Hi, I need a standard-size digital hobby servo for a firm that hires out aerobatic planes and helicopters to flying clubs. They'd take about 2,000 a year. Their units get crashed, rained on and handled by beginners, who like to twist the arm by hand while the power is on. That must not break any teeth. Their workshop also wants to swap worn gears with a screwdriver. Expect grass dust, drizzle, constant vibration and 35 °C days.

It runs on 6 to 7.4 V and takes the usual pulse-width signal, turning 90° each way. At 7.4 V I want 0.58 N·m at stall and at least 1,100° a second once moving, and it has to hold 1 kg on a 20 mm horn for a ten-minute flight. Free play at the horn should stay under 0.8°. Keep it under 85 g with its lead. It has to drop into their frames: a cut-out of 40.5 x 20.5 mm with a notch 9 wide and 4 deep at one end for the lead. Servos sit side by side, so 20.5 is the width limit all the way up. The mounting holes are 4.5 mm, on 48 x 10 mm, to suit their rubber bushes. There is 31 mm of depth below the mounting face and 18 mm above it. The shaft sits 10 mm from the middle, towards the lead. Horns are the 25-tooth, 5.9 mm kind with an M3 centre screw. The lead ends in a three-way JR socket at 2.54 mm pitch and needs at least 150 mm outside the case.

We have the usual small drive maker's set-up: sheet metal, printing, moulding, machining, gear cutting and electronics assembly here or close by, plus suppliers for castings, forgings, heat treatment, finishing and catalogue parts.

# The design

**What the horn asks for**

At stall, 0.58 N·m on a 20 mm horn is 29 N. Holding 1 kg at that radius takes 0.196 N·m. The harshest case is a horn forced round against the powered motor, so the gears are sized for that as well as for flight.

**Motor and ratio**

A 17 mm motor leaves 1.45 mm of wall each side of its 17.1 mm seat in a case 20 mm wide. I choose a bought coreless unit, 18 mm long: 19,000 rpm free, 12 mN·m at stall, 3.3 A at 7.4 V. A solid iron armature, 12 mm across and 12 mm long, has an inertia near 2 x 10⁻⁷ kg·m². The coreless cup has about 1.2 x 10⁻⁷, so it reverses faster.

With a pessimistic train efficiency of 0.55, the torque needs a ratio of 0.58 / (0.012 x 0.55) = 88. The speed allows at most 19,000 / 183 = 104. The train gives 88.6, from 44:12, 44:12, 30:12 and 29:11.

Three stages would save height. But a 0.5 module output wheel inside a 17.5 mm room, the most that 20.5 mm of width allows with 1.5 mm walls, stops at about 32 teeth, or 2.9:1. The other two stages then need 5.5:1 each, which at 0.3 module is a 20 mm wheel. Module 0.2 would fit, but a centre error of 0.02 mm is then a tenth of the module. Four stages it is.

**Two pins and a bridge**

The 13.6 mm wheels leave no useful sideways room for a zigzag of axes. The three intermediate gears therefore share two pins in line, one at the case centre and one 8.4 mm away, directly above the motor shaft.

That second pin has nothing under it but the motor pinion. Hung from the cover alone, it would have a seat 1.8 mm deep and a wheel 7.5 mm below it. A 0.01 mm lean across the seat becomes 0.04 mm at the wheel and uses up that mesh's 0.02 mm of backlash. So a small bridge, milled in one with the deck, stands over the motor pinion and holds the pin's lower end. The second wheel is a bell that covers the bridge, with 0.25 mm of radial clearance.

The pins are 2 mm hardened dowels. The outer one is pressed into the bridge. The centre one slides into the body and is kept there by the cover, because a pressed pin would trap the first gear. At stall the centre pin carries about 80 N from the last mesh and 40 N from the one before. Over a 12.2 mm span it sees about 380 MPa and bends 0.02 mm. A 1.5 mm pin would bend three times as far.

**Teeth for a forced horn**

The last mesh carries 0.58 / 0.00725 = 80 N on 3.4 mm of common width. That is about 160 MPa at the tooth root and 1,150 MPa on the flank. Moulded acetal yields near 65 MPa. Grade 2 titanium yields near 275 MPa and would dent. The second, third and output wheels are therefore 42CrMo4 at 30 HRC, which dents from about 1,500 MPa. Their mating pinions are turned and hobbed too; those on the second and third gears are 42CrMo4 hardened to 48 HRC. The first wheel sees only 12 / 1.8 = 6.7 N, so light titanium is enough there.

Each intermediate pinion's teeth run on as a stub that keys into its wheel. The steel pinions run on bonded bronze bushes. The fast first pinion is itself bronze.

**Shaft, bearings and stops**

Two ball bearings carry the output. The upper one sits under the cover's boss. The lower one sits inside the output wheel, on a hollow post, so it takes no height of its own and the potentiometer shaft passes through it. Their centres are 6.8 mm apart. The horn and the mesh together put about 61 N on the upper one; a plain bush there would cost roughly 0.02 N·m of friction and open up with wear.

A lug under the wheel meets two ribs of the deck at 100° each way. In a stall it presses 109 N on 2 x 1.3 mm, or 42 MPa. The potentiometer has 220° of track, so the stops act first. A soft key with four ribs joins it to the shaft without play.

**Three milled pieces**

The case is a gear cover, a middle body and a bottom cover, milled from 6061-T6 and anodised. At 2,000 a year, die castings would need three sets of dies and still need their bearing, pin and motor seats machined. The middle body takes every case screw. Steps on it locate both covers within 0.02 mm a side.

The covers stop metal to metal and leave a 0.5 mm seam, which squeezes a 0.65 mm silicone ring by 23 %. An O-ring on the shaft is squeezed 19 %, and smaller rings sit under the eight screw heads. The M2 screws have locking patches against vibration.

**Board and wires**

The board lies against a ledge beside the motor, held up by two foam strips. Two wires run to the motor and three to the potentiometer, the latter folded once so that the board can lift clear. The lead has three 22 AWG wires and leaves through a rubber grommet just above the lower seam.

**Assembly and service**

Press the outer pin into the bridge, slide the first gear under it from the side, then slide the centre pin down through that gear. A jig plate holds both while the underside is fitted. Glue in the motor; fit the potentiometer, board, grommet and bottom cover. From above come the output gear, second gear, third gear, upper bearing, shaft ring, seal and cover. Undoing four screws opens the train again.

**Check against the brief**

- Stall torque: to be tested. 0.58 N·m needs a train efficiency of 0.55; I expect 0.63.
- Speed: to be tested; 1,287°/s without drag, about 1,230 expected.
- Travel: met, with 10° to spare each way.
- Holding 1 kg: to be tested. About 1 A in 2.2 Ω makes 2.2 W. Over 6,100 mm² of case, at 10 W/m²K, that settles some 36 K above the air, or 71 K with neighbours covering both sides. The winding's own rise has yet to be worked out.
- Free play: to be tested. The teeth as cut give 0.43°; bores and seats add an estimated 0.23°, and the centre pin's 0.015 mm of play in the body another 0.08°, 0.74° in all of the 0.8° allowed; over that, the pin's hole must be reamed closer.
- Cut-out: met. Squeezed seals and the label on the motor's end bring the body to about 40.3 x 20.2 mm, within 40.5 x 20.5. The grommet stands out 2.8 mm, inside the notch.
- Height: met for the servo itself, 27.8 of the 31 mm below the mounting face over the screw heads and 16.3 mm above it to the shaft's tip. That leaves 1.7 mm for what the horn and its screw add above the tip, to be checked with their horns.
- Mounting holes, shaft position, spline, screw and socket: met, with 4.5 mm on 48 x 10, 10 mm, 25 teeth on 5.9 mm, M3 and three ways at 2.54 mm. Lead: met, over 170 mm where 150 is asked.
- Mass: met; an estimated 72 g, plus about 3 g of lead wire, under 85 g.
- Forced horn: about 1.6 N·m puts 440 MPa on the output teeth, about half their yield, so none of these should break; to be tested. The other gears' teeth still need that sum. The flanks reach 1,900 MPa and will dent, so the last two wheels must be hardened nearer 48 HRC before release. There is no clutch.
- Crashes: not shown; the shock on teeth, stops and ears has to be calculated.
- Gear swaps: partly missed. The output, second and third gears lift out. Then the centre pin lifts out and the first gear slides out sideways, turning the motor pinion as it goes. That pinion can't be swapped, as the motor is glued in and soldered to the board. Before release, the motor must be screwed in and plug into the board, so that its pinion comes out with it. Room for the screws and plug has to be found; the model still has the glued motor.
- Drizzle, dust and vibration: to be tested, along with wear in the seats of the centre pin, which is free to creep round.
- Supply range and pulse signal: to be tested on the finished board with its firmware.

Other trade-offs: a jammed horn draws 3.3 A, or 24 W, with no fuse, and exceeds the socket's lasting 3 A. That can burn someone or start a fire, so the controller reads the current from a shunt in the motor bridge and cuts a lasting stall back to 1.1 A, a little more than the 1 A that holds 1 kg; a heating test has to set how soon. Even at 1.1 A a lasting jam makes 2.7 W and can bring the metal case to 79 °C on a 35 °C day, or about 120 °C between neighbours, enough to burn a hand, so the name label is printed with "HOT AFTER A JAM". The firmware must also cut the current further while the horn stays off its commanded angle. Repeated opening wears the aluminium threads. For regular gear swaps the body needs steel inserts, if its corners have room.

design.py (build123d, millimetres) builds the pieces and their assembly, and ends with product, the parts list, where each made piece names the folder of its shop programs. Its other words: bodies: what moves as one, the first standing still; joins: how the copies of a body hold; joints: a tree, each at 0 in the pose drawn; stops: copies that meet at the end of a range; couples: gears, screws, belts and cables; cables: drawn only; order: each copy with the way it comes from, and how far; show: about six seconds of the product at work; yearly: how many are made in a year; spec: the ratings, loads, sizes and flows of such a product; drives: what moves each axis; tools: tool points with their payload. Part 1 of 2:

FILE: design.py
"""Standard-size digital servo: coreless motor, four spur stages, milled aluminium case.

Case pieces and all heights (_Z) count from the outer face of the bottom cover towards the spline;
X runs from the lead's end to the motor's end."""
from functools import cache
from math import acos, cos, degrees, pi, radians, sin, tan
from typing import NamedTuple

from build123d import *


# Case outline and the stack of its three pieces
CASE_L, CASE_W, CASE_H = 40, 20, 39
END_R, CORNER_R = 50, 2
LOWER_SEAM_Z, UPPER_SEAM_Z, SEAM_GAP = 3.3, 23.3, 0.5
SEAL_W, SEAL_T, SEAL_R = 0.7, 0.65, 0.25  # section of the free seal
STEP_H, STEP_PLAY, STEP_LEAD = 0.6, 0.02, 0.15  # the body's locating steps in the covers
BODY_Z, COVER_Z = LOWER_SEAM_Z + SEAM_GAP, UPPER_SEAM_Z + SEAM_GAP
RIM_Z, DECK_Z = LOWER_SEAM_Z - STEP_H, COVER_Z + STEP_H
TOP_Z, TOP_BEVEL, BOTTOM_BEVEL = 37.5, 1.5, 0.5
BOSS_D, BOSS_EDGE, ROOT_BLEND, BLEND = 13, 0.4, 0.5, 0.2
LEAD_IN, FINE_LEAD = 0.3, 0.1  # at the mouths of seats, and beside narrow thrust faces

# Ears: standard servo mounting, four holes on 48 x 10
EAR_L, EAR_END_R, EAR_Z, EAR_T = 54, 100, 27, 2
MOUNT_X, MOUNT_Y, MOUNT_D, MOUNT_SLOT = 48, 10, 4.5, 2.8

# Case screws: GB/T 823 small pan heads, M2, tightened to 0.12 N m
SCREW_X, SCREW_Y = 34.5, 15.7
SCREW_D, SCREW_PITCH, HEAD_D, HEAD_H = 2, 0.4, 3.5, 1.4
RELIEF_R, TOP_SEAT_Z, BOTTOM_SEAT_Z = 2.05, 35.8, 0.6
TOP_SCREW_L, BOTTOM_SCREW_L = 16, 6
CLEAR_D, THREAD_DEPTH, TAP_HOLE_DEPTH = 2.2, 5.3, 6.2
SCREW_RING_CORD, GLAND_D, GLAND_DEPTH = 0.4, 3, 0.32  # an O-ring under each head
CORNERS = [(i * SCREW_X / 2, j * SCREW_Y / 2) for i in (-1, 1) for j in (-1, 1)]

# Labels
RECESS_X, RECESS_L, RECESS_W, RECESS_R, RECESS_DEPTH = 9.1, 10.5, 15, 0.6, 0.2
LABEL_MARGIN, FILM_T = 0.3, 0.1
OVAL_L, OVAL_W, OVAL_Z = 13.5, 6.4, 4.6


class Gear(NamedTuple):
    """Involute spur teeth, 20 degrees; backlash is what each tooth is thinned by."""
    module: float
    teeth: int
    shift: float
    backlash: float

    @property
    def pitch_d(self):
        return self.module * self.teeth

    @property
    def tip_d(self):
        return self.pitch_d + 2 * self.module * (1 + self.shift)

    @property
    def root_d(self):
        return self.pitch_d - 2 * self.module * (1.25 - self.shift)


# Gear train, 88.6 to 1
PRESSURE_ANGLE = 20
MOTOR_PINION, WHEEL_1 = Gear(0.3, 12, 0.3, 0.03), Gear(0.3, 44, -0.3, 0.03)
PINION_1, WHEEL_2 = Gear(0.3, 12, 0.3, 0.01), Gear(0.3, 44, -0.3, 0.01)
PINION_2, WHEEL_3 = Gear(0.4, 12, 0.3, 0.02), Gear(0.4, 30, -0.3, 0.008)
PINION_3, OUTPUT_WHEEL = Gear(0.5, 11, 0.35, 0.02), Gear(0.5, 29, -0.35, 0.015)
OUTPUT_X = -(PINION_3.pitch_d + OUTPUT_WHEEL.pitch_d) / 2
MOTOR_X = (MOTOR_PINION.pitch_d + WHEEL_1.pitch_d) / 2

# Heights in the train; with every end play taken up, faces that pass each other stay 0.25 apart or more
WHEEL_1_W, WHEEL_2_W, WHEEL_3_W, OUTPUT_W, MOTOR_PINION_W, PINION_3_W = 1.2, 1.4, 2.2, 3.5, 2.8, 3.9
END_PLAY, OUTPUT_FLOAT, THRUST_H, WHEEL_GAP, OUTPUT_GAP = 0.05, 0.1, 0.3, 0.4, 0.5
MOTOR_PINION_Z = 23.3
WHEEL_1_Z = DECK_Z + END_PLAY + THRUST_H
PINION_1_Z = WHEEL_1_Z + WHEEL_1_W
WHEEL_2_Z = PINION_1_Z + WHEEL_GAP
PINION_3_Z = WHEEL_2_Z + WHEEL_2_W + WHEEL_GAP
PINION_1_W = PINION_3_Z - END_PLAY - PINION_1_Z
WHEEL_3_Z = PINION_3_Z + PINION_3_W
TRAIN_TOP_Z = WHEEL_3_Z + WHEEL_3_W
CEILING_Z = TRAIN_TOP_Z + THRUST_H + END_PLAY
OUTPUT_Z = WHEEL_3_Z - OUTPUT_GAP - OUTPUT_W
BELL_D, BELL_BORE, BELL_DEPTH, BELL_WEB = 9, 7.4, 2.6, 1.8  # the second wheel is a bell over the bridge
PINION_2_Z = WHEEL_2_Z + BELL_DEPTH + BELL_WEB
PINION_2_W = TRAIN_TOP_Z - PINION_2_Z

# Each pinion's teeth run on, topped, as a stub that keys into its wheel
STUB_1_D, STUB_2_D, STUB_3_D, STUB_LEAD = 3.9, 5.1, 5.9, 0.15
PILOT_1_D, PILOT_2_D, PILOT_3_D = 3.4, 4.5, 5.2
STUB_PLAY = 0.02  # the bronze stub slips in and is bonded, so that its running bore stays as reamed
STUB_PRESS = 0.015  # the steel stubs are pressed in before their bushes are fitted; this takes 0.008 of BUSH_PLAY

PIN_D, CENTRE_PIN_L, OUTER_PIN_L = 2.005, 14, 9.5
PIN_PRESS_D, PIN_SLIP_D, PIN_DRILL_D, REAM_SHORT = 2, 2.02, 1.8, 0.5  # the outer pin is tight in the bridge; the centre pin slips into the body, so that gear 1 can come out; both are free to find their place in the cover
PIN_TOP_Z, PIN_SEAT_Z = 36.2, 36.4
CENTRE_PIN_Z, OUTER_PIN_Z = PIN_TOP_Z - CENTRE_PIN_L, PIN_TOP_Z - OUTER_PIN_L
FAST_BORE_D, NOSE_D = 2.03, 3  # gear 1 runs at 5000 rpm, and stands on the deck by a plain nose
# One flanged bush in each steel pinion, bonded in last; it has 0.01 of play on its pin; the flange runs on the cover, and in gear 2 the far end on the bridge
BUSH_D, BUSH_L, BUSH_PLAY, BUSH_BORE_D, BUSH_FLANGE_D = 3, 5.6, 0.03, 2.015, 4

# Pin bridge: a tower milled with the deck, over the motor pinion and open towards gear 1
BRIDGE_D, BRIDGE_ROOM_D, BRIDGE_ROOF_Z = 6.9, 5.1, 26.3
BRIDGE_TOP_Z = TRAIN_TOP_Z - BUSH_L - END_PLAY
WINDOW_X = WHEEL_1.tip_d / 2 + LEAD_IN

# Output shaft: 25T servo spline with an M3 horn screw
SPLINE_TEETH, SPLINE_D, SPLINE_ROOT_D, SPLINE_LEAD, SPLINE_L, TIP_Z = 25, 5.9, 5.3, 0.3, 4.5, 43.3
HORN_SCREW_D, HORN_SCREW_PITCH = 3, 0.5
HORN_THREAD_DEPTH, HORN_HOLE_DEPTH, SHOULDER_D = 6.8, 8, 7
# The shaft ring lies in a closed groove of the shaft, squeezed 19 % and filling 70 %, and seals in the reamed hole of the cover
RING_BORE, RING_CORD, GROOVE_D, GROOVE_W, GROOVE_Z, SHAFT_HOLE_D = 4.5, 0.8, 4.7, 1.1, 37.5, 6
# The key bears on the potentiometer's flats by four soft ribs only: no play, and about 13 N to push on or slide
SOCKET_L, SOCKET_W, SOCKET_DEPTH = 5.4, 3.8, 2.4
KEY_PRESS, KEY_FLATS, KEY_BORE, KEY_RIB_D, KEY_RIB_X, KEY_GRIP = 0.04, 2.3, 3.4, 0.7, 0.7, 0.05
UPPER_BEARING, LOWER_BEARING = (6, 10, 2.5), (5, 8, 2)  # MR106 and MR85: bore, outside, width
BEARING_PRESS, BEARING_PLAY = 0.005, 0.005  # the lower outer ring is pressed into the wheel; the other three seats slip, so no fitting force passes the balls
RING_WALL, RING_EDGE, RING_RELIEF = 0.5, 0.15, 0.15  # bearing rings, and the room over the one that turns
UPPER_RELIEF_D, LOWER_RELIEF_D, POST_D = 8.6, 6.8, 5.8
POST_TOP_Z, BEARING_TOP_Z = OUTPUT_Z + LOWER_BEARING[2], CEILING_Z + UPPER_BEARING[2]
BEARING_SEAT_Z = BEARING_TOP_Z + OUTPUT_FLOAT

# Stops: a lug under the output wheel meets two ribs of the deck face to face, at 40 MPa in a stall
TRAVEL = 100
LUG_BORE, LUG_D, LUG_H, LUG_ANGLE = 8.6, 12.6, 1.6, 30
RIB_R, RIB_T, RIB_FILLET, RIB_EDGE = 7.2, 3, 1.6, 0.5
RIB_ANGLE, RIB_TOP_Z = TRAVEL + LUG_ANGLE / 2, OUTPUT_Z - THRUST_H

# Room in the gear cover
GEAR_ROOM_L, GEAR_ROOM_W = 37, 17

# Rooms in the body and the bottom cover
ROOM_L, ROOM_W, ROOM_CORNER, ROOM_R = 37, 17.2, 4.7, 2.2
ROOF_Z, FLOOR_Z, LEDGE_W, SEAT_WALL, BOARD_ROOM_X = 21.2, 1.5, 0.6, 1, 1.5

# Motor, size 1718
MOTOR_D, MOTOR_L, MOTOR_SEAT_D, MOTOR_SHAFT_D = 17, 18, 17.1, 2
MOTOR_PILOT_D, MOTOR_PILOT_H, MOTOR_PILOT_PLAY, MOTOR_PILOT_DRILL_D = 6, 1, 0.02, 5.8
MOTOR_PILOT_SEAT_Z = ROOF_Z + MOTOR_PILOT_H + LEAD_IN
MOTOR_KNURL_D = 2.04  # over the knurl under the pinion, which is drawn smooth
MOTOR_SHAFT_L = MOTOR_PINION_Z + MOTOR_PINION_W - ROOF_Z
CAN_WALL, FACE_T, CAP_T, MAGNET_D, MAGNET_L, CUP_WALL, AIR_GAP = 0.8, 1.2, 2, 12.8, 12.3, 0.7, 0.3
TAB_X, TAB_Y, TAB_H = -2.5, 5, 1

# Potentiometer
POT_D, POT_T, POT_BUSH_D, POT_BUSH_H, POT_BUSH_PLAY = 11.5, 3.5, 5, 1.2, 0.1
POT_SHAFT_D, POT_SHAFT_L, POT_SHAFT_HOLE_D, POT_FLATS, POT_FLATS_L = 3, 11.2, 3.2, 2, 2.5
POT_LUG_X, POT_LUG_D = 6.6, 3.4
POT_SCREW_D, POT_SCREW_PITCH, POT_SCREW_L, POT_CLEAR_D, POT_HEAD_D, POT_HEAD_H = 1.6, 0.35, 6, 1.8, 3.2, 1.3
POT_TAB_Y, POT_TAB_PITCH, POT_TAB_H = -3.2, 2, 2
POT_LUGS = [(-POT_LUG_X, 0), (POT_LUG_X, 0)]

# Board and pads
BOARD_Z, BOARD_T, BOARD_PLAY, BOARD_END_X, BOARD_MOTOR_R = 3.7, 1, 0.15, -17.4, 8.9
LEDGE_Z = BOARD_Z + BOARD_T
LEAD_PAD_X, MOTOR_PAD_X, MOTOR_PAD_Y, POT_PAD_Y, POT_PAD_PITCH = -15.3, -2.9, 3.5, -6.4, 1.6
PAD_X, PAD_Y, PAD_L, PAD_W, PAD_T, PAD_R = -7, 7.4, 11, 2, 3, 0.5  # two strips, stuck to the board under the ledges, so the cover fits either way round

# Lead and grommet
WIRE_D = 1.5
MOTOR_WIRE_D, POT_WIRE_D, LOOP_Y, LOOP_R = 1, 0.8, 2.5, 2.6
LEAD_Z = LEDGE_Z + WIRE_D / 2
NOTCH_W, NOTCH_Z = 6.2, 2 * LEAD_Z - BODY_Z
FLANGE_W, FLANGE_H, FLANGE_T, GROMMET_R, WIRE_PLAY = 7.6, 4.4, 0.9, 0.6, 0.05
GROMMET_SQUEEZE = 0.2  # a side; the notch presses the rubber onto the lead
TAIL_L, TAIL_W, TAIL_H = 2.8, 6.2, 3.2

# Plug: JR servo socket, three ways at 2.54
PLUG_PITCH, PLUG_L, PLUG_W, PLUG_T = 2.54, 14.1, 7.5, 2.6
PLUG_GRIP_L, PLUG_GRIP_W, PLUG_KEY = 5, 7.9, 0.4
PLUG_MOUTH, PLUG_FRONT, PLUG_WINDOW_Y, PLUG_WINDOW_L, PLUG_LATCH_L, PLUG_SLIT = 1, 1, 3.6, 1.6, 3, 0.25
PLUG_WAY_W, PLUG_WAY_H, CONTACT_W, CONTACT_L, CONTACT_WAIST = 1.9, 1.7, 1.6, 11, 1.5
PLUG_AT, PLUG_TURN = (43, -37.4, 0), -2.5

ON = (Align.CENTER, Align.CENTER, Align.MIN)
UNDER = (Align.CENTER, Align.CENTER, Align.MAX)
DRILL_POINT = 118


def level(z):
    return Plane.XY.offset(z)


def polar(r, angle):
    return r * cos(radians(angle)), r * sin(radians(angle))


def rim(part, z, radius=None):
    """The edges of a part that lie at one height; with a radius, only the circles of that size."""
    edges = [e for e in part.edges() if all(abs((e @ t).Z - z) < 1e-5 for t in (0, 0.3, 1))]
    return [e for e in edges if radius is None or e.geom_type == GeomType.CIRCLE and abs(e.radius - radius) < 1e-5]


# Outlines

def bowed_outline(length, end_r, inset=0):
    """Straight sides, bowed ends and round corners."""
    with BuildSketch() as outline:
        Rectangle(2 * length, CASE_W - 2 * inset)
        for end in (-1, 1):
            with Locations((end * (length / 2 - end_r), 0)):
                Circle(end_r - inset, mode=Mode.INTERSECT)
        fillet(outline.vertices(), CORNER_R - inset)
    return outline.sketch


@cache
def case_outline(inset=0):
    return bowed_outline(CASE_L, END_R, inset)


@cache
def ear_outline():
    return bowed_outline(EAR_L, EAR_END_R)


@cache
def mounting_holes():
    with BuildSketch() as holes:
        with GridLocations(MOUNT_X, MOUNT_Y, 2, 2):
            Circle(MOUNT_D / 2)
        with GridLocations(EAR_L, MOUNT_Y, 2, 2):
            Rectangle(EAR_L - MOUNT_X, MOUNT_SLOT)
    return holes.sketch


@cache
def corner_reliefs():
    """Room for the screw heads, open to the side and the end."""
    size = 5 * RELIEF_R
    with BuildSketch() as reliefs:
        with GridLocations(SCREW_X + size - 2 * RELIEF_R, SCREW_Y + size - 2 * RELIEF_R, 2, 2):
            RectangleRounded(size, size, RELIEF_R)
    return reliefs.sketch


@cache
def label_recess():
    with BuildSketch() as recess:
        with Locations((RECESS_X, 0)):
            RectangleRounded(RECESS_L, RECESS_W, RECESS_R)
    return recess.sketch


@cache
def gear_room():
    with BuildSketch() as room:
        SlotOverall(GEAR_ROOM_L, GEAR_ROOM_W)
    return room.sketch


@cache
def stop_ribs():
    """The bearing post with a rib to each side, about the output's axis; the lug meets the ribs' radial faces."""
    far = 2 * RIB_R
    apex = -RIB_T / sin(radians(RIB_ANGLE))
    x, y = polar(far, RIB_ANGLE)
    with BuildSketch() as ribs:
        Polygon((0, 0), (x, y), (x + apex, y), (apex, 0), (x + apex, -y), (x, -y), align=None)
        Circle(RIB_R, mode=Mode.INTERSECT)
        Circle(POST_D / 2)
        fillet([v for v in ribs.vertices() if abs(Vector(v).length - RIB_R) < 1e-5], RIB_EDGE)
        fillet([v for v in ribs.vertices() if v.X < 0 and Vector(v).length < RIB_R / 2], RIB_FILLET)
    return ribs.sketch


def octagon(inset=0):
    """The inside of the case, clear of the screws in its corners."""
    with BuildSketch() as room:
        Rectangle(ROOM_L, ROOM_W - 2 * inset)
        chamfer(room.vertices(), ROOM_CORNER - inset)
    return room.sketch


@cache
def tray_room():
    with BuildSketch() as room:
        add(octagon())
        fillet(room.vertices(), ROOM_R)
    return room.sketch


@cache
def board_room():
    with BuildSketch() as room:
        add(octagon())
        with Locations((BOARD_ROOM_X, 0)):
            Rectangle(CASE_L, CASE_W, align=(Align.MIN, Align.CENTER), mode=Mode.SUBTRACT)
        fillet(room.vertices(), ROOM_R)
    return room.sketch


@cache
def electronics_room():
    """Above the board's ledge, up to the wall that hugs the motor."""
    with BuildSketch() as room:
        add(octagon(LEDGE_W))
        with Locations((MOTOR_X, 0)):
            Rectangle(CASE_L, CASE_W, align=(Align.MIN, Align.CENTER), mode=Mode.SUBTRACT)
            Circle(MOTOR_SEAT_D / 2 + SEAT_WALL, mode=Mode.SUBTRACT)
        fillet(room.vertices(), ROOM_R)
    return room.sketch


@cache
def board_outline():
    with BuildSketch() as outline:
        add(board_room())
        offset(amount=-BOARD_PLAY)
        with Locations((BOARD_END_X, 0)):
            Rectangle(CASE_L, CASE_W, align=(Align.MAX, Align.CENTER), mode=Mode.SUBTRACT)
        with Locations((MOTOR_X, 0)):
            Circle(BOARD_MOTOR_R, mode=Mode.SUBTRACT)
    return outline.sketch


def half_tooth(gear, r):
    """Half the angle that a tooth spans at a radius."""
    pressure = radians(PRESSURE_ANGLE)
    roll = acos(min(1, gear.pitch_d / 2 * cos(pressure) / r))
    thick = pi / 2 + 2 * gear.shift * tan(pressure) - gear.backlash / gear.module
    return degrees(thick / gear.teeth + tan(pressure) - pressure - tan(roll) + roll)


@cache
def gear_outline(gear):
    """Involute flanks and round roots, with a tooth on +X."""
    root, tip, pitch = gear.root_d / 2, gear.tip_d / 2, 360 / gear.teeth
    foot = max(gear.pitch_d / 2 * cos(radians(PRESSURE_ANGLE)), root + 0.4 * gear.module)
    radii = (foot, foot + 0.4 * (tip - foot), tip)
    with BuildSketch() as outline:
        with BuildLine():
            for at in (k * pitch for k in range(gear.teeth)):
                for side in (-1, 1):
                    ThreePointArc(*[polar(r, at + side * half_tooth(gear, r)) for r in radii])
                ThreePointArc(*[polar(tip, at + side * half_tooth(gear, tip)) for side in (-1, 0, 1)])
                ThreePointArc(polar(foot, at + half_tooth(gear, foot)), polar(root, at + pitch / 2), polar(foot, at + pitch - half_tooth(gear, foot)))
        make_face()
    return outline.sketch


def stub_socket(pinion, stub_d, pilot_d, play):
    """Corners of the broached hole that takes a pinion's stub; a press is a negative play, and bears on the tips only."""
    inner, outer = pilot_d / 2, (stub_d + play) / 2
    flank = [(r, half_tooth(pinion, r) + degrees(max(play, 0) / 2 / r)) for r in (inner, (inner + outer) / 2, outer)]
    tooth = [(r, -half) for r, half in flank] + [(outer, 0)] + flank[::-1]
    return [polar(r, 360 * k / pinion.teeth + at) for k in range(pinion.teeth) for r, at in tooth]


SOCKET_1 = stub_socket(PINION_1, STUB_1_D, PILOT_1_D, STUB_PLAY)
SOCKET_2 = stub_socket(PINION_2, STUB_2_D, PILOT_2_D, -STUB_PRESS)
SOCKET_3 = stub_socket(PINION_3, STUB_3_D, PILOT_3_D, -STUB_PRESS)


def turned(*corners):
    """A half section (radius, height) to revolve about Z."""
    with BuildSketch(Plane.XZ) as section:
        Polygon(*corners, align=None)
    return section.sketch


def drilled(d, depth, mouth_d=None, mouth_depth=0):
    """Half section of a blind hole down from z = 0, ending in the drill's point; its mouth may be wider."""
    point = d / 2 / tan(radians(DRILL_POINT / 2))
    mouth = [(d / 2, -mouth_depth), (mouth_d / 2, -mouth_depth), (mouth_d / 2, 0)] if mouth_d else [(d / 2, 0)]
    return turned((0, 0), (0, -depth - point), (d / 2, -depth), *mouth)


def tapped_hole(d, pitch, thread_depth, depth):
    with BuildPart(mode=Mode.PRIVATE) as hole:
        revolve(drilled(d - pitch, depth, d, thread_depth), Axis.Z)
    return hole.part


# Case

def ear_blends():
    """The fillet where each ear meets the end of the cover."""
    ear_top = EAR_Z + EAR_T
    with BuildPart(mode=Mode.PRIVATE) as blends:
        with Locations((0, 0, ear_top)):
            Box(EAR_L, 2 * CASE_W, BLEND, align=UNDER)
        with BuildSketch(level(ear_top)):
            add(case_outline())
        extrude(amount=2 * ROOT_BLEND)
        fillet([e for e in rim(blends, ear_top) if abs(e.center().Y) < CASE_W / 2 + BLEND and abs(e.center().X) < CASE_L / 2 + BLEND], ROOT_BLEND)
        Box(CASE_L + 2 * ROOT_BLEND + BLEND, CASE_W, CASE_H, align=ON, mode=Mode.INTERSECT)
    return blends.part


@cache
def make_gear_cover():
    with BuildPart() as ears:
        with BuildSketch(level(EAR_Z)):
            add(ear_outline())
            add(mounting_holes(), mode=Mode.SUBTRACT)
        extrude(amount=EAR_T)
        fillet(rim(ears, EAR_Z + EAR_T), BLEND)
    with BuildPart() as cover:
        with BuildSketch(level(COVER_Z)):
            add(case_outline())
        extrude(amount=TOP_Z - COVER_Z)
        chamfer(rim(cover, TOP_Z), TOP_BEVEL)
        with Locations((OUTPUT_X, 0, TOP_Z)):
            Cylinder(BOSS_D / 2, CASE_H - TOP_Z, align=ON)
        fillet(rim(cover, TOP_Z, BOSS_D / 2), ROOT_BLEND)
        fillet(rim(cover, CASE_H), BOSS_EDGE)
        add(ears.part)
        add(ear_blends())
        with BuildSketch(level(TOP_SEAT_Z)):
            add(corner_reliefs())
        extrude(amount=CASE_H, mode=Mode.SUBTRACT)
        with BuildSketch(level(TOP_Z)):
            add(label_recess())
        extrude(amount=-RECESS_DEPTH, mode=Mode.SUBTRACT)
        # Rebate, which locates the cover, and gear room
        for outline, z in ((case_outline(SEAL_W - STEP_PLAY), DECK_Z), (gear_room(), CEILING_Z)):
            with BuildSketch(level(COVER_Z)):
                add(outline)
            extrude(amount=z - COVER_Z, mode=Mode.SUBTRACT)
        # Seats of the gear pins
        with Locations((0, 0, DECK_Z), (MOTOR_X, 0, DECK_Z)):
            Cylinder(PIN_SLIP_D / 2, PIN_SEAT_Z - DECK_Z, align=ON, mode=Mode.SUBTRACT)
            Cylinder(PIN_DRILL_D / 2, PIN_SEAT_Z + REAM_SHORT - DECK_Z, align=ON, mode=Mode.SUBTRACT)
        chamfer(rim(cover, CEILING_Z, PIN_SLIP_D / 2), BLEND)
        # Seat of the upper bearing, and the hole that the shaft ring seals in
        seat, hole, relief_z = (UPPER_BEARING[1] + BEARING_PLAY) / 2, SHAFT_HOLE_D / 2, BEARING_SEAT_Z + RING_RELIEF
        bore = turned((0, CEILING_Z), (seat + LEAD_IN, CEILING_Z), (seat, CEILING_Z + LEAD_IN), (seat, BEARING_SEAT_Z), (UPPER_RELIEF_D / 2, BEARING_SEAT_Z),
                      (UPPER_RELIEF_D / 2, relief_z), (hole + BLEND, relief_z), (hole, relief_z + BLEND), (hole, CASE_H - BLEND), (hole + BLEND, CASE_H), (0, CASE_H))
        revolve(bore.moved(Pos(OUTPUT_X, 0, 0)), Axis((OUTPUT_X, 0, 0), (0, 0, 1)), mode=Mode.SUBTRACT)
        with Locations((0, 0, TOP_SEAT_Z)), Locations(*CORNERS):
            CounterBoreHole(CLEAR_D / 2, GLAND_D / 2, GLAND_DEPTH)
    return cover.part


@cache
def make_middle_body():
    screw_hole = tapped_hole(SCREW_D, SCREW_PITCH, THREAD_DEPTH, TAP_HOLE_DEPTH)
    # Pin bridge, with the window that gear 1 slides into from the side
    with BuildPart() as bridge:
        with Locations((MOTOR_X, 0, DECK_Z)):
            Cylinder(BRIDGE_D / 2, BRIDGE_TOP_Z - DECK_Z, align=ON)
        chamfer(rim(bridge, BRIDGE_TOP_Z), BLEND)
        with Locations((WINDOW_X, 0, DECK_Z)):
            Box(BRIDGE_D, 2 * BRIDGE_D, BRIDGE_ROOF_Z - DECK_Z, align=(Align.MAX, Align.CENTER, Align.MIN), mode=Mode.SUBTRACT)
    with BuildPart() as body:
        with BuildSketch(level(BODY_Z)):
            add(case_outline())
        extrude(amount=UPPER_SEAM_Z - BODY_Z)
        # Locating steps, which carry the seals
        with BuildSketch(level(RIM_Z)):
            add(case_outline(SEAL_W))
        extrude(amount=DECK_Z - RIM_Z)
        chamfer(rim(body, RIM_Z) + rim(body, DECK_Z), STEP_LEAD)
        # Stop ribs and the post of the lower bearing
        with BuildSketch(level(DECK_Z)), Locations((OUTPUT_X, 0)):
            add(stop_ribs())
        extrude(amount=RIB_TOP_Z - DECK_Z)
        with Locations((OUTPUT_X, 0, RIB_TOP_Z)):
            Cylinder(POST_D / 2, OUTPUT_Z - RIB_TOP_Z, align=ON, rotation=(0, 0, 180))
            Cylinder((LOWER_BEARING[0] - BEARING_PLAY) / 2, POST_TOP_Z - RIB_TOP_Z, align=ON)
        chamfer(rim(body, POST_TOP_Z), BLEND)
        add(bridge.part)
        # Motor seat, pilot seat and the room for the pinion
        with Locations((MOTOR_X, 0, RIM_Z)):
            for d, z in ((MOTOR_SEAT_D, ROOF_Z), (MOTOR_PILOT_D + MOTOR_PILOT_PLAY, MOTOR_PILOT_SEAT_Z),
                         (MOTOR_PILOT_DRILL_D, MOTOR_PILOT_SEAT_Z + REAM_SHORT), (BRIDGE_ROOM_D, BRIDGE_ROOF_Z)):
                Cylinder(d / 2, z - RIM_Z, align=ON, mode=Mode.SUBTRACT)
        chamfer(rim(body, RIM_Z, MOTOR_SEAT_D / 2), BLEND)
        # Rooms for board and potentiometer, and the notch for the grommet
        for outline, z in ((board_room(), LEDGE_Z), (electronics_room(), ROOF_Z)):
            with BuildSketch(level(RIM_Z)):
                add(outline)
            extrude(amount=z - RIM_Z, mode=Mode.SUBTRACT)
        with Locations((-CASE_L / 2, 0, NOTCH_Z)):
            Box(CASE_L - ROOM_L + ROOM_R, NOTCH_W, NOTCH_Z, align=UNDER, mode=Mode.SUBTRACT)
        # Holes in the deck
        with Locations((OUTPUT_X, 0, ROOF_Z)):
            Cylinder(POT_SHAFT_HOLE_D / 2, POST_TOP_Z - ROOF_Z, align=ON, mode=Mode.SUBTRACT)
            Cylinder((POT_BUSH_D + POT_BUSH_PLAY) / 2, POT_BUSH_H + BLEND, align=ON, mode=Mode.SUBTRACT)
            with Locations(*POT_LUGS):
                Cylinder(POT_SCREW_D / 2, DECK_Z - ROOF_Z, align=ON, mode=Mode.SUBTRACT)
        for x, z, d in ((0, CENTRE_PIN_Z, PIN_SLIP_D), (MOTOR_X, OUTER_PIN_Z, PIN_PRESS_D)):
            with Locations((x, 0, z)):
                Cylinder(d / 2, OUTER_PIN_L, align=ON, mode=Mode.SUBTRACT)
                Cylinder(PIN_DRILL_D / 2, REAM_SHORT, align=UNDER, mode=Mode.SUBTRACT)
        chamfer(rim(body, DECK_Z, PIN_SLIP_D / 2) + rim(body, BRIDGE_TOP_Z, PIN_PRESS_D / 2), FINE_LEAD)
        # M2 threads for both covers
        for face in (level(DECK_Z), level(RIM_Z).reverse()):
            with Locations(face), GridLocations(SCREW_X, SCREW_Y, 2, 2):
                add(screw_hole, mode=Mode.SUBTRACT)
    return body.part


@cache
def make_bottom_cover():
    with BuildPart() as cover:
        extrude(case_outline(), LOWER_SEAM_Z)
        chamfer(rim(cover, 0), BOTTOM_BEVEL)
        extrude(corner_reliefs(), BOTTOM_SEAT_Z, mode=Mode.SUBTRACT)
        # Rebate and tray
        for outline, z in ((case_outline(SEAL_W - STEP_PLAY), RIM_Z), (tray_room(), FLOOR_Z)):
            with BuildSketch(level(z)):
                add(outline)
            extrude(amount=LOWER_SEAM_Z, mode=Mode.SUBTRACT)
        with Locations(level(BOTTOM_SEAT_Z).reverse()), GridLocations(SCREW_X, SCREW_Y, 2, 2):
            CounterBoreHole(CLEAR_D / 2, GLAND_D / 2, GLAND_DEPTH)
    return cover.part


@cache
def make_seam_seal():
    with BuildPart() as seal:
        with BuildSketch():
            add(case_outline())
            add(case_outline(SEAL_W), mode=Mode.SUBTRACT)
        extrude(amount=SEAL_T / 2, both=True)
        fillet(rim(seal, -SEAL_T / 2) + rim(seal, SEAL_T / 2), SEAL_R)
    return seal.part


def wire_way():
    """The passage for the flat lead through the grommet, along X."""
    with BuildPart(mode=Mode.PRIVATE) as way:
        with BuildSketch(Plane.YZ):
            Rectangle(2 * WIRE_D, WIRE_D / 2)
            with GridLocations(WIRE_D, 0, 3, 1):
                Circle((WIRE_D + WIRE_PLAY) / 2)
        extrude(amount=CASE_W, both=True)
    return way.part


@cache
def make_grommet(open_way=True):
    """Its origin is where the lead passes the outer face of the case."""
    wall, foot = (CASE_L - ROOM_L) / 2, LEAD_Z - RIM_Z + GROMMET_SQUEEZE
    neck_w, neck_h = NOTCH_W + 2 * GROMMET_SQUEEZE, NOTCH_Z - BODY_Z + GROMMET_SQUEEZE
    with BuildPart() as grommet:
        with BuildSketch(Plane.YZ.offset(-FLANGE_T)):
            RectangleRounded(FLANGE_W - BLEND * 3, FLANGE_H - BLEND * 3, GROMMET_R)
        with BuildSketch(Plane.YZ.offset(-TAIL_L)):
            RectangleRounded(TAIL_W, TAIL_H, GROMMET_R)
        loft()
        with BuildSketch(Plane.YZ):
            RectangleRounded(FLANGE_W, FLANGE_H, GROMMET_R)
        extrude(amount=-FLANGE_T)
        # Neck, the foot that fills the gap in the step, and the inner flange
        with Locations((0, 0, BODY_Z - LEAD_Z)):
            Box(wall, neck_w, neck_h, align=(Align.MIN, Align.CENTER, Align.MIN))
        with Locations((wall, 0, 0)):
            Box(wall - SEAL_W, neck_w, foot, align=(Align.MAX, Align.CENTER, Align.MAX))
        with BuildSketch(level(-foot)):
            with Locations((wall + FLANGE_T / 2, 0)):
                SlotOverall(FLANGE_W, FLANGE_T, rotation=90)
        extrude(amount=foot + FLANGE_H / 2)
        if open_way:
            add(wire_way(), mode=Mode.SUBTRACT)
    return grommet.part


@cache
def make_pad():
    with BuildPart() as pad:
        with BuildSketch():
            RectangleRounded(PAD_L, PAD_W, PAD_R)
        extrude(amount=PAD_T)
    return pad.part


@cache
def make_name_label():
    with BuildPart() as label:
        with BuildSketch():
            RectangleRounded(RECESS_L - 2 * LABEL_MARGIN, RECESS_W - 2 * LABEL_MARGIN, RECESS_R)
        extrude(amount=FILM_T)
    return label.part


@cache
def make_oval_label():
    """An oval sticker across the lower seam, bent to the end of the case."""
    with BuildPart() as label:
        with BuildSketch(Plane.YZ):
            Ellipse(OVAL_L / 2, OVAL_W / 2)
        extrude(amount=CORNER_R, both=True)
        with Locations((-END_R, 0, 0)):
            Cylinder(END_R + FILM_T, CASE_W, rotation=(0, 0, 180), mode=Mode.INTERSECT)
            Cylinder(END_R, CASE_W, rotation=(0, 0, 180), mode=Mode.SUBTRACT)
    return label.part


# Gear train, greased on teeth and pins.
# The steel pinions are hardened to 48 HRC and grow by 0.006 at most, which backlash, stub and the bush's bond line take up unground.
# At 0.58 N m the last two meshes press 1150 and 1100 MPa, where the wheels dent from 1500; at the rated torque 690, where they pit from 770.
# A horn forced round against the motor (1.6 N m) bends the output's teeth with 440 MPa, half their yield strength.
# The first wheel carries 7 N at most, and is light titanium.

def pinion(gear, width, stub_d, stub_l, bore_d, nose_l=0):
    """Full teeth up from z = 0, the stub below, and under that any nose."""
    tip, stub, bore, foot = gear.tip_d / 2, stub_d / 2, bore_d / 2, -stub_l - nose_l
    with BuildPart() as part:
        with BuildSketch(level(-stub_l)):
            add(gear_outline(gear))
        extrude(amount=stub_l + width)
        spare = turned((stub - STUB_LEAD, -stub_l), (2 * tip, -stub_l), (2 * tip, 0), (stub, 0), (stub, STUB_LEAD - stub_l))
        revolve(spare, Axis.Z, mode=Mode.SUBTRACT)
        with Locations((0, 0, foot)):
            if nose_l:
                Cylinder(NOSE_D / 2, nose_l, align=ON)
            Cylinder(bore, width - foot, align=ON, mode=Mode.SUBTRACT)
        chamfer(rim(part, foot, bore) + rim(part, width, bore), STUB_LEAD)
    return part.part


def flat_wheel(gear, width, socket):
    with BuildPart() as part:
        with BuildSketch():
            add(gear_outline(gear))
            Polygon(*socket, align=None, mode=Mode.SUBTRACT)
        extrude(amount=width)
    return part.part


@cache
def make_motor_pinion():
    with BuildPart() as part:
        with BuildSketch():
            add(gear_outline(MOTOR_PINION))
            Circle(MOTOR_SHAFT_D / 2, mode=Mode.SUBTRACT)
        extrude(amount=MOTOR_PINION_W)
        chamfer(rim(part, 0, MOTOR_SHAFT_D / 2), STUB_LEAD)
    return part.part


@cache
def make_first_wheel():
    return flat_wheel(WHEEL_1, WHEEL_1_W, SOCKET_1)


@cache
def make_first_pinion():
    return pinion(PINION_1, PINION_1_W, STUB_1_D, WHEEL_1_W, FAST_BORE_D, THRUST_H)


@cache
def make_second_wheel():
    with BuildPart() as wheel:
        extrude(gear_outline(WHEEL_2), WHEEL_2_W)
        Cylinder(BELL_D / 2, BELL_DEPTH + BELL_WEB, align=ON)
        Cylinder(BELL_BORE / 2, BELL_DEPTH, align=ON, mode=Mode.SUBTRACT)
        chamfer(rim(wheel, 0, BELL_BORE / 2) + rim(wheel, BELL_DEPTH + BELL_WEB), BLEND)
        fillet(rim(wheel, WHEEL_2_W, BELL_D / 2) + rim(wheel, BELL_DEPTH), BLEND)
        with BuildSketch(level(BELL_DEPTH)):
            Polygon(*SOCKET_2, align=None)
        extrude(amount=BELL_WEB, mode=Mode.SUBTRACT)
    return wheel.part


@cache
def make_second_pinion():
    return pinion(PINION_2, PINION_2_W, STUB_2_D, BELL_WEB, BUSH_D)


@cache
def make_third_wheel():
    return flat_wheel(WHEEL_3, WHEEL_3_W, SOCKET_3)


@cache
def make_third_pinion():
    return pinion(PINION_3, PINION_3_W, STUB_3_D, WHEEL_3_W, BUSH_D)


@cache
def make_gear_bush():
    """From the underside of its flange."""
    with BuildPart() as bush:
        Cylinder((BUSH_D - BUSH_PLAY) / 2, BUSH_L, align=UNDER)
        Cylinder(BUSH_FLANGE_D / 2, THRUST_H, align=ON)
        Cylinder(BUSH_BORE_D / 2, 3 * BUSH_L, mode=Mode.SUBTRACT)
        chamfer(rim(bush, -BUSH_L), FINE_LEAD)
    return bush.part


@cache
def make_output_gear():
    """Wheel, stop lug and shaft in one, from the wheel's underside."""
    shoulder, journal_top, groove, spline, tip = (z - OUTPUT_Z for z in (CEILING_Z, BEARING_TOP_Z, GROOVE_Z, TIP_Z - SPLINE_L, TIP_Z))
    journal, seat, depth = (UPPER_BEARING[0] - BEARING_PLAY) / 2, (LOWER_BEARING[1] - BEARING_PRESS) / 2, LOWER_BEARING[2]
    shaft, lead = SPLINE_D / 2, SPLINE_LEAD + END_PLAY
    horn_hole = tapped_hole(HORN_SCREW_D, HORN_SCREW_PITCH, HORN_THREAD_DEPTH, HORN_HOLE_DEPTH)
    with BuildPart() as gear:
        # Shoulder, journal, the groove for the shaft ring, and the wheel
        revolve(turned((0, 0), (SHOULDER_D / 2, 0), (SHOULDER_D / 2, shoulder), (journal, shoulder), (journal, journal_top - BLEND), (shaft, journal_top),
                       (shaft, groove), (GROOVE_D / 2, groove), (GROOVE_D / 2, groove + GROOVE_W), (shaft, groove + GROOVE_W),
                       (shaft, tip - lead), (shaft - lead, tip), (0, tip)), Axis.Z)
        extrude(gear_outline(OUTPUT_WHEEL), OUTPUT_W)
        fillet(rim(gear, OUTPUT_W, SHOULDER_D / 2), BLEND)
        with Locations((0, 0, tip)):
            add(horn_hole, mode=Mode.SUBTRACT)
        chamfer(rim(gear, tip, HORN_SCREW_D / 2), STUB_LEAD)
        # Square vee grooves, milled because the hob has neither their form nor room to run out; they end under the top of the boss
        with BuildSketch(level(spline)), PolarLocations(SPLINE_ROOT_D / 2, SPLINE_TEETH):
            Polygon((0, 0), (0.5, -0.5), (0.5, 0.5), align=None)
        extrude(amount=SPLINE_L, mode=Mode.SUBTRACT)
        # Stop lug, seat of the lower bearing and key socket
        lug = turned((LUG_BORE / 2, 0), (LUG_BORE / 2, -LUG_H), (LUG_D / 2, -LUG_H), (LUG_D / 2, 0))
        revolve(lug.rotate(Axis.Z, 180 - LUG_ANGLE / 2), Axis.Z, LUG_ANGLE)
        revolve(turned((0, 0), (LUG_BORE / 2, 0), (seat, LEAD_IN), (seat, depth), (LOWER_RELIEF_D / 2, depth),
                       (LOWER_RELIEF_D / 2, depth + LEAD_IN), (0, depth + LEAD_IN)), Axis.Z, mode=Mode.SUBTRACT)
        with BuildSketch(level(depth + LEAD_IN)):
            SlotOverall(SOCKET_L, SOCKET_W)
        extrude(amount=SOCKET_DEPTH, mode=Mode.SUBTRACT)
    return gear.part


def key_way():
    """The key's hole, clear of the shaft but for two ribs on each flat, which start with a ramp."""
    rib_y = (POT_FLATS + KEY_RIB_D) / 2 - KEY_GRIP
    with BuildPart(mode=Mode.PRIVATE) as way:
        with BuildSketch():
            Circle(KEY_BORE / 2)
            Rectangle(2 * KEY_BORE, KEY_FLATS, mode=Mode.INTERSECT)
        extrude(amount=SOCKET_DEPTH)
        with GridLocations(2 * KEY_RIB_X, 2 * rib_y, 2, 2):
            Cone(KEY_RIB_D / 2 - LEAD_IN, KEY_RIB_D / 2, LEAD_IN, align=ON, mode=Mode.SUBTRACT)
            with Locations((0, 0, LEAD_IN)):
                Cylinder(KEY_RIB_D / 2, SOCKET_DEPTH, align=ON, mode=Mode.SUBTRACT)
    return way.part


@cache
def make_potentiometer_key():
    """A hard elastomer, 55 Shore D."""
    with BuildPart() as key:
        with BuildSketch():
            SlotOverall(SOCKET_L + KEY_PRESS, SOCKET_W + KEY_PRESS)
        extrude(amount=SOCKET_DEPTH)
        chamfer(rim(key, SOCKET_DEPTH), LEAD_IN)
        add(key_way(), mode=Mode.SUBTRACT)
    return key.part


@cache
def make_board():
    with BuildPart() as board:
        extrude(board_outline(), BOARD_T, dir=(0, 0, 1))
    return board.part


# Bought parts

def make_screw(d, length, head_d, head_h):
    """Rounded pan head with a cross recess."""
    with BuildPart() as screw:
        Cylinder(head_d / 2, head_h, align=ON)
        fillet(rim(screw, head_h), head_h / 2)
        Cylinder(d / 2, length, align=UNDER)
        chamfer(rim(screw, -length), d / 10)
        for across in (Plane.XZ, Plane.YZ):
            with BuildSketch(across):
                Polygon((-0.3 * head_d, head_h), (-d / 8, head_h / 5), (d / 8, head_h / 5), (0.3 * head_d, head_h), align=None)
            extrude(amount=d / 8, both=True, mode=Mode.SUBTRACT)
    return screw.part


def make_pin(d, length):
    with BuildPart() as pin:
        Cylinder(d / 2, length, align=ON)
        chamfer(pin.edges().filter_by(GeomType.CIRCLE), d / 10)
    return pin.part


def make_bearing_ring(size, outer):
    bore, outside, width = size[0] / 2, size[1] / 2, size[2]
    inner, edge = bore + RING_WALL, RING_EDGE
    with BuildPart() as ring:
        if outer:
            section = turned((inner + END_PLAY, LEAD_IN), (outside - RING_WALL, LEAD_IN), (outside - RING_WALL, 0), (outside - edge, 0), (outside, edge),
                             (outside, width - edge), (outside - edge, width), (outside - RING_WALL, width), (outside - RING_WALL, width - LEAD_IN), (inner + END_PLAY, width - LEAD_IN))
        else:
            section = turned((bore, edge), (bore + edge, 0), (inner, 0), (inner, width), (bore + edge, width), (bore, width - edge))
        revolve(section, Axis.Z)
    return ring.part


def make_o_ring(bore, cord):
    with BuildPart() as ring:
        Torus((bore + cord) / 2, cord / 2)
    return ring.part


def make_motor_stator():
    """Can, fixed magnet and brush cap, from the front face."""
    bore, can, magnet = (MOTOR_SHAFT_D + END_PLAY) / 2, MOTOR_D / 2, MAGNET_D / 2
    with BuildPart() as stator:
        revolve(turned((bore, MOTOR_PILOT_H), (MOTOR_PILOT_D / 2, MOTOR_PILOT_H), (MOTOR_PILOT_D / 2, 0), (can, 0), (can, -MOTOR_L), (0, -MOTOR_L),
                       (0, CAP_T / 2 - MOTOR_L), (MOTOR_SHAFT_D, CAP_T / 2 - MOTOR_L), (MOTOR_SHAFT_D, CAP_T - MOTOR_L), (can - CAN_WALL, CAP_T - MOTOR_L),
                       (can - CAN_WALL, -FACE_T), (magnet, -FACE_T), (magnet, -FACE_T - MAGNET_L), (bore, -FACE_T - MAGNET_L)), Axis.Z)
        chamfer(rim(stator, 0, can) + rim(stator, -MOTOR_L) + rim(stator, MOTOR_PILOT_H, MOTOR_PILOT_D / 2), LEAD_IN)
        with Locations((TAB_X, -TAB_Y, -MOTOR_L), (TAB_X, TAB_Y, -MOTOR_L)):
            Box(0.3, 1.6, TAB_H, align=UNDER)
    return stator.part


def make_motor_rotor():
    """Shaft, commutator and the ironless winding, a cup round the magnet."""
    shaft, cup, disc_z = MOTOR_SHAFT_D / 2, MAGNET_D / 2 + AIR_GAP, -FACE_T - MAGNET_L - END_PLAY
    end_z, mouth_z = CAP_T / 2 - MOTOR_L + END_PLAY, -FACE_T - 2 * AIR_GAP
    with BuildPart() as rotor:
        revolve(turned((0, MOTOR_SHAFT_L), (shaft, MOTOR_SHAFT_L), (shaft, disc_z), (cup, disc_z), (cup, mouth_z), (cup + CUP_WALL, mouth_z),
                       (cup + CUP_WALL, disc_z - FACE_T), (1.5 * shaft, disc_z - FACE_T), (1.5 * shaft, end_z), (0, end_z)), Axis.Z)
        with Locations((0, 0, MOTOR_SHAFT_L)):
            Cylinder(MOTOR_KNURL_D / 2, MOTOR_PINION_W, align=UNDER)
        chamfer(rim(rotor, MOTOR_SHAFT_L), STUB_LEAD)
    return rotor.part


def make_potentiometer():
    """From the face that lies against the deck."""
    with BuildPart() as pot:
        with BuildSketch():
            Circle(POT_D / 2)
            with Locations(*POT_LUGS):
                Circle(POT_LUG_D / 2)
                Circle(POT_CLEAR_D / 2, mode=Mode.SUBTRACT)
        extrude(amount=-POT_T)
        Cylinder(POT_BUSH_D / 2, POT_BUSH_H, align=ON)
        chamfer(rim(pot, POT_BUSH_H), BLEND)
        with Locations((0, 0, -POT_T / 2)):
            Cylinder((POT_SHAFT_D + END_PLAY) / 2, 2 * POT_T, align=ON, mode=Mode.SUBTRACT)
            Cylinder(POT_D / 3, 1, align=ON, mode=Mode.SUBTRACT)
        with Locations((0, POT_TAB_Y, -POT_T)), GridLocations(POT_TAB_PITCH, 0, 3, 1):
            Box(1, 0.3, POT_TAB_H, align=UNDER)
    return pot.part


def make_potentiometer_shaft():
    """Wiper disc and the shaft with two flats."""
    with BuildPart() as shaft:
        with Locations((0, 0, END_PLAY - POT_T / 2)):
            Cylinder(POT_D / 3 - BLEND, 1 - 2 * END_PLAY, align=ON)
            Cylinder(POT_SHAFT_D / 2, POT_SHAFT_L + POT_T / 2 - END_PLAY, align=ON)
        with Locations((0, 0, POT_SHAFT_L)), GridLocations(0, POT_FLATS + POT_SHAFT_D, 1, 2):
            Box(POT_SHAFT_D, POT_SHAFT_D, POT_FLATS_L, align=UNDER, mode=Mode.SUBTRACT)
        chamfer(rim(shaft, POT_SHAFT_L), BLEND)
    return shaft.part


def make_plug_housing():
    """From the middle of its lower front edge; the lead leaves along +Y."""
    ahead = (Align.CENTER, Align.MIN, Align.CENTER)
    latch_y, roof = PLUG_WINDOW_Y + PLUG_WINDOW_L, (PLUG_T - PLUG_WAY_H) / 2
    with BuildPart() as plug:
        Box(PLUG_W, PLUG_L, PLUG_T, align=(Align.CENTER, Align.MIN, Align.MIN))
        chamfer(plug.edges().filter_by(Axis.Y).group_by(Axis.Z)[0], PLUG_KEY)
        with Locations((0, PLUG_L - PLUG_GRIP_L, PLUG_T / 2)):
            Box(PLUG_GRIP_W, PLUG_GRIP_L, PLUG_T, align=ahead)
        with GridLocations(PLUG_PITCH, 0, 3, 1):
            with Locations((0, 0, PLUG_T / 2)):
                Box(PLUG_MOUTH, PLUG_L, PLUG_MOUTH, align=ahead, mode=Mode.SUBTRACT)
            with Locations((0, PLUG_FRONT, PLUG_T / 2)):
                Box(PLUG_WAY_W, PLUG_L, PLUG_WAY_H, align=ahead, mode=Mode.SUBTRACT)
            with Locations((0, PLUG_WINDOW_Y, PLUG_T)):
                Box(PLUG_WAY_W, PLUG_WINDOW_L, PLUG_T, align=ahead, mode=Mode.SUBTRACT)
            with Locations((0, latch_y, PLUG_T)), GridLocations(PLUG_WAY_W - PLUG_SLIT, 0, 2, 1):
                Box(PLUG_SLIT, PLUG_LATCH_L, PLUG_T, align=ahead, mode=Mode.SUBTRACT)
            with Locations((0, latch_y, PLUG_T - roof)):
                Box(PLUG_WAY_W - 2 * PLUG_SLIT, CONTACT_WAIST / 2, 2 * PLUG_KEY, align=ahead)
    return plug.part


def make_plug_contact():
    """Socket box, the waist that the latch drops into, and the crimp."""
    ahead = (Align.CENTER, Align.MIN, Align.CENTER)
    box_l = PLUG_WINDOW_Y + PLUG_WINDOW_L - PLUG_FRONT - 2 * END_PLAY
    with BuildPart() as contact:
        Box(CONTACT_W, CONTACT_L, CONTACT_W, align=ahead)
        Box(PLUG_MOUTH, box_l, PLUG_MOUTH, align=ahead, mode=Mode.SUBTRACT)
        with Locations((0, box_l, CONTACT_W / 2)):
            Box(CONTACT_W, CONTACT_WAIST, CONTACT_W, align=ahead, mode=Mode.SUBTRACT)
    return contact.part


# Places

LYING = Location((0, 0, CASE_W / 2), (90, 0, 0))
PLUG = Location(PLUG_AT, (0, 0, PLUG_TURN))
OUT, IN = [0, -1, 0], [0, 1, 0]  # towards the spline, towards the bottom cover


def at(x, y, z, turn=0, flip=False):
    return LYING * Pos(x, y, z) * Rot(0, 0, turn) * Rot(180 * flip, 0, 0)


def point(x, y, z):
    return list(at(x, y, z).position)


def meshed(gear, mate, mate_turn, towards):
    """The turn of a gear whose mate sees it in the direction towards."""
    return towards + 180 + 180 / gear.teeth - (mate_turn - towards) * mate.teeth / gear.teeth

OUTPUT_TURN = 180
TURN_3 = meshed(PINION_3, OUTPUT_WHEEL, OUTPUT_TURN, 0)
TURN_2 = meshed(PINION_2, WHEEL_3, TURN_3, 0)
TURN_1 = meshed(PINION_1, WHEEL_2, TURN_2, 180)
MOTOR_TURN = meshed(MOTOR_PINION, WHEEL_1, TURN_1, 0)

if __name__ == "__main__":
    seal, bush, contact = make_seam_seal(), make_gear_bush(), make_plug_contact()
    top_screw = make_screw(SCREW_D, TOP_SCREW_L, HEAD_D, HEAD_H)
    bottom_screw = make_screw(SCREW_D, BOTTOM_SCREW_L, HEAD_D, HEAD_H)
    screw_ring = make_o_ring(SCREW_D, SCREW_RING_CORD)
    pot_screw = make_screw(POT_SCREW_D, POT_SCREW_L, POT_HEAD_D, POT_HEAD_H)
    assembly = Compound(children=[
        LYING * make_middle_body(),  # Middle body-1
        LYING * make_gear_cover(),  # Gear cover-1
        LYING * make_bottom_cover(),  # Bottom cover-1
        *[at(0, 0, z + SEAM_GAP / 2) * seal for z in (LOWER_SEAM_Z, UPPER_SEAM_Z)],  # Seam seal
        *[at(x, y, TOP_SEAT_Z) * top_screw for x, y in CORNERS],  # Top screw
        *[at(x, y, BOTTOM_SEAT_Z, flip=True) * bottom_screw for x, y in CORNERS],  # Bottom screw
        *[at(x, y, z) * screw_ring for z in (BOTTOM_SEAT_Z + GLAND_DEPTH / 2, TOP_SEAT_Z - GLAND_DEPTH / 2) for x, y in CORNERS],  # Screw ring
        at(MOTOR_X, 0, ROOF_Z) * make_motor_stator(),  # Motor stator-1
        at(MOTOR_X, 0, ROOF_Z) * make_motor_rotor(),  # Motor rotor-1
        at(MOTOR_X, 0, MOTOR_PINION_Z, MOTOR_TURN) * make_motor_pinion(),  # Motor pinion-1
        at(0, 0, CENTRE_PIN_Z) * make_pin(PIN_D, CENTRE_PIN_L),  # Centre pin-1
        at(MOTOR_X, 0, OUTER_PIN_Z) * make_pin(PIN_D, OUTER_PIN_L),  # Outer pin-1
        at(0, 0, WHEEL_1_Z, TURN_1) * make_first_wheel(),  # First wheel-1
        at(0, 0, PINION_1_Z, TURN_1) * make_first_pinion(),  # First pinion-1
        at(MOTOR_X, 0, WHEEL_2_Z, TURN_2) * make_second_wheel(),  # Second wheel-1
        at(MOTOR_X, 0, PINION_2_Z, TURN_2) * make_second_pinion(),  # Second pinion-1
        at(0, 0, WHEEL_3_Z, TURN_3) * make_third_wheel(),  # Third wheel-1
        at(0, 0, WHEEL_3_Z, TURN_3, flip=True) * make_third_pinion(),  # Third pinion-1
        *[at(x, 0, TRAIN_TOP_Z) * bush for x in (MOTOR_X, 0)],  # Gear bush
        at(OUTPUT_X, 0, OUTPUT_Z, OUTPUT_TURN) * make_output_gear(),  # Output gear-1
        at(OUTPUT_X, 0, POST_TOP_Z + LEAD_IN) * make_potentiometer_key(),  # Potentiometer key-1
        at(OUTPUT_X, 0, OUTPUT_Z) * make_bearing_ring(LOWER_BEARING, False),  # Lower bearing inner ring-1
        at(OUTPUT_X, 0, OUTPUT_Z) * make_bearing_ring(LOWER_BEARING, True),  # Lower bearing outer ring-1
        at(OUTPUT_X, 0, CEILING_Z) * make_bearing_ring(UPPER_BEARING, False),  # Upper bearing inner ring-1
        at(OUTPUT_X, 0, CEILING_Z) * make_bearing_ring(UPPER_BEARING, True),  # Upper bearing outer ring-1
        at(OUTPUT_X, 0, GROOVE_Z + GROOVE_W / 2) * make_o_ring(RING_BORE, RING_CORD),  # Shaft ring-1
        at(OUTPUT_X, 0, ROOF_Z) * make_potentiometer(),  # Potentiometer-1
        at(OUTPUT_X, 0, ROOF_Z) * make_potentiometer_shaft(),  # Potentiometer shaft-1
        *[at(OUTPUT_X + x, y, ROOF_Z - POT_T, flip=True) * pot_screw for x, y in POT_LUGS],  # Potentiometer screw
        at(0, 0, BOARD_Z) * make_board(),  # Control board-1
        *[at(PAD_X, y, BOARD_Z - PAD_T) * make_pad() for y in (-PAD_Y, PAD_Y)],  # Insulating pad
        at(-CASE_L / 2, 0, LEAD_Z) * make_grommet(),  # Grommet-1
        at(RECESS_X, 0, TOP_Z - RECESS_DEPTH) * make_name_label(),  # Name label-1
        at(CASE_L / 2, 0, OVAL_Z) * make_oval_label(),  # Oval label-1
        PLUG * make_plug_housing(),  # Plug housing-1
        *[PLUG * Pos(k * PLUG_PITCH, PLUG_FRONT + END_PLAY, PLUG_T / 2) * contact for k in (-1, 0, 1)],  # Plug contact
    ])


# Wiring

# The lead's course: place, heading, and how far the ribbon has rolled from standing on edge
LEAD_COURSE = [((-27.6, -0.4, 10), (-0.03, 1, 0), 0), ((-28.9, 12.5, 9), (0, 1, -0.14), 10), ((-27.5, 29, 5.8), (0.08, 1, -0.2), 35),
               ((-25.5, 42, 3.4), (0.3, 1, -0.1), 65), ((-13, 51, 2.6), (1, 0, 0), 105), ((6, 46, 2.6), (1, -0.4, 0), 155), ((26, 35, 2.6), (1, -0.7, 0), 205),
               ((39, 21.5, 2), (0.5, -1, 0), 250), ((43.5, 7, 1.3), (0.15, -1, 0), 270), ((45.5, -8, 1.3), (0.04, -1, 0), 270),
               ((44.8, -17, 1.3), (-0.18, -1, 0), 270)]


def lead_wire(k, colour):
    """One wire of the flat lead, from its pad to its contact; k counts from the middle wire towards the ground wire."""
    through = [["case", point(x, k * WIRE_D, LEAD_Z), [-1, 0, 0]] for x in (LEAD_PAD_X, -CASE_L / 2 - TAIL_L)]
    for place, heading, roll in LEAD_COURSE:
        left = Vector(0, 0, 1).cross(Vector(heading)).normalized()
        across = Vector(heading).normalized().cross(left) * cos(radians(roll)) + left * sin(radians(roll))
        through.append(["case", list(Vector(place) + across * k * WIRE_D), list(heading)])
    into = list(-Plane(PLUG).y_dir)
    through += [["case", list((PLUG * Pos(-k * PLUG_PITCH, y, PLUG_T / 2)).position), into] for y in (PLUG_L + 0.5, PLUG_FRONT + CONTACT_L)]
    return {"d": WIRE_D, "finish": f"{colour} plastic", "through": through}


def motor_wire(k, colour):
    return {"d": MOTOR_WIRE_D, "finish": f"{colour} plastic", "through": [
        ["case", point(MOTOR_X + TAB_X, k * TAB_Y, ROOF_Z - MOTOR_L - 0.6), [-1, 0, 0]],
        ["case", point(MOTOR_PAD_X, k * MOTOR_PAD_Y, BOARD_Z - MOTOR_WIRE_D / 2), [-1, 0, 0]]]}


def pot_wire(k, colour):
    """Folded once, so that the board lifts clear of the body with its wires on."""
    tab_x, pad_x, tab_z = OUTPUT_X + k * POT_TAB_PITCH, OUTPUT_X + k * POT_PAD_PITCH, ROOF_Z - POT_T - POT_TAB_H + POT_WIRE_D
    return {"d": POT_WIRE_D, "finish": f"{colour} plastic", "through": [
        ["case", point(tab_x, POT_TAB_Y, tab_z), [0, 0, 1]],
        ["case", point(tab_x, LOOP_Y, tab_z), [0, 0, 1]],
        ["case", point(tab_x, LOOP_Y + LOOP_R, tab_z - LOOP_R), IN],
        ["case", point(tab_x, LOOP_Y, tab_z - 2 * LOOP_R), [0, 0, -1]],
        ["case", point(pad_x, POT_PAD_Y + LOOP_R, tab_z - 2 * LOOP_R), [0, 0, -1]],
        ["case", point(pad_x, POT_PAD_Y, tab_z - 3 * LOOP_R), IN],
        ["case", point(pad_x, POT_PAD_Y, LEDGE_Z), IN]]}


def copies(piece, count):
    return [f"{piece}-{k + 1}" for k in range(count)]


def put(names, way, travel):
    return {"put": names, "from": way, "travel": travel}


def male(d, pitch, length):
    return [{"male": True, "d": d, "pitch": pitch, "from": [0, 0, 0], "to": [0, 0, -length]}]


def hinge(name, x, z, **more):
    return {"name": name, "type": "hinge", "on": "case", "moves": name, "at": point(x, 0, z), "axis": OUT, **more}


MOTOR = "coreless DC motor 1718, 7.4 V, 19000 rpm, stall 12 mN m at 3.3 A, knurled 2 mm shaft"
POT = "servo potentiometer 5 kOhm linear, 220 degrees, flatted 3 mm shaft"
LEAD = "JR servo lead connector, 3-way 2.54 socket with crimp contacts, 3 A lasting, 5 A peak"
LOWER, UPPER = "ball bearing MR85 5x8x2", "ball bearing MR106 6x10x2.5"
TEAL, GOLD = "#27454e anodised aluminium", "#c9a47c anodised aluminium"

product = {
    "name": "Standard digital hobby servo",
    "yearly": 2000,
    "pieces": {
        "Gear cover": {"folder": "gear_cover", "material": "aluminium 6061-T6", "finish": TEAL},
        "Middle body": {"folder": "middle_body", "material": "aluminium 6061-T6", "finish": GOLD},
        "Bottom cover": {"folder": "bottom_cover", "material": "aluminium 6061-T6", "finish": TEAL},
        # Seals, rings, grommet, key and pads are drawn free, and overlap what squeezes them
        "Seam seal": {"folder": "seam_seal", "material": "silicone", "finish": "#d5401e rubber"},
        "Grommet": {"folder": "grommet", "material": "rubber EPDM", "finish": "black rubber"},
        "Motor pinion": {"folder": "motor_pinion", "material": "brass C360", "finish": "brass"},
        "First wheel": {"folder": "first_wheel", "material": "titanium grade 2", "finish": "titanium"},
        "First pinion": {"folder": "first_pinion", "material": "phosphor bronze", "finish": "bronze"},
        "Second wheel": {"folder": "second_wheel", "material": "alloy steel 42CrMo4", "finish": "steel"},
        "Second pinion": {"folder": "second_pinion", "material": "alloy steel 42CrMo4", "finish": "steel"},
        "Third wheel": {"folder": "third_wheel", "material": "alloy steel 42CrMo4", "finish": "steel"},
        "Third pinion": {"folder": "third_pinion", "material": "alloy steel 42CrMo4", "finish": "steel"},
        "Gear bush": {"folder": "gear_bush", "material": "phosphor bronze", "finish": "bronze"},
        "Output gear": {"folder": "output_gear", "material": "alloy steel 42CrMo4", "finish": "#858688 nickel"},
        "Potentiometer key": {"folder": "potentiometer_key", "material": "TPU", "finish": "white plastic"},
        "Control board": {"folder": "control_board", "material": "FR4", "finish": "green plastic"},
        "Insulating pad": {"folder": "insulating_pad", "material": "foam", "finish": "dark grey foam"},
        "Name label": {"folder": "name_label", "material": "PET", "finish": "#d9482b plastic"},  # printed with the name and "HOT AFTER A JAM"
        "Oval label": {"bought": "self-adhesive oval RoHS label 13.5 x 6.4", "material": "PET", "finish": "#35c583 plastic", "grams": 0.01},
        "Motor stator": {"bought": MOTOR, "material": "steel", "finish": "zinc steel", "grams": 17},
        "Motor rotor": {"bought": MOTOR, "material": "copper", "finish": "copper", "grams": 3},
        "Potentiometer": {"bought": POT, "material": "PBT-GF30", "finish": "black plastic", "grams": 0.8},
        "Potentiometer shaft": {"bought": POT, "material": "brass", "finish": "brass", "grams": 0.7},
        "Lower bearing inner ring": {"bought": LOWER, "material": "bearing steel 100Cr6", "finish": "steel", "grams": 0.1},
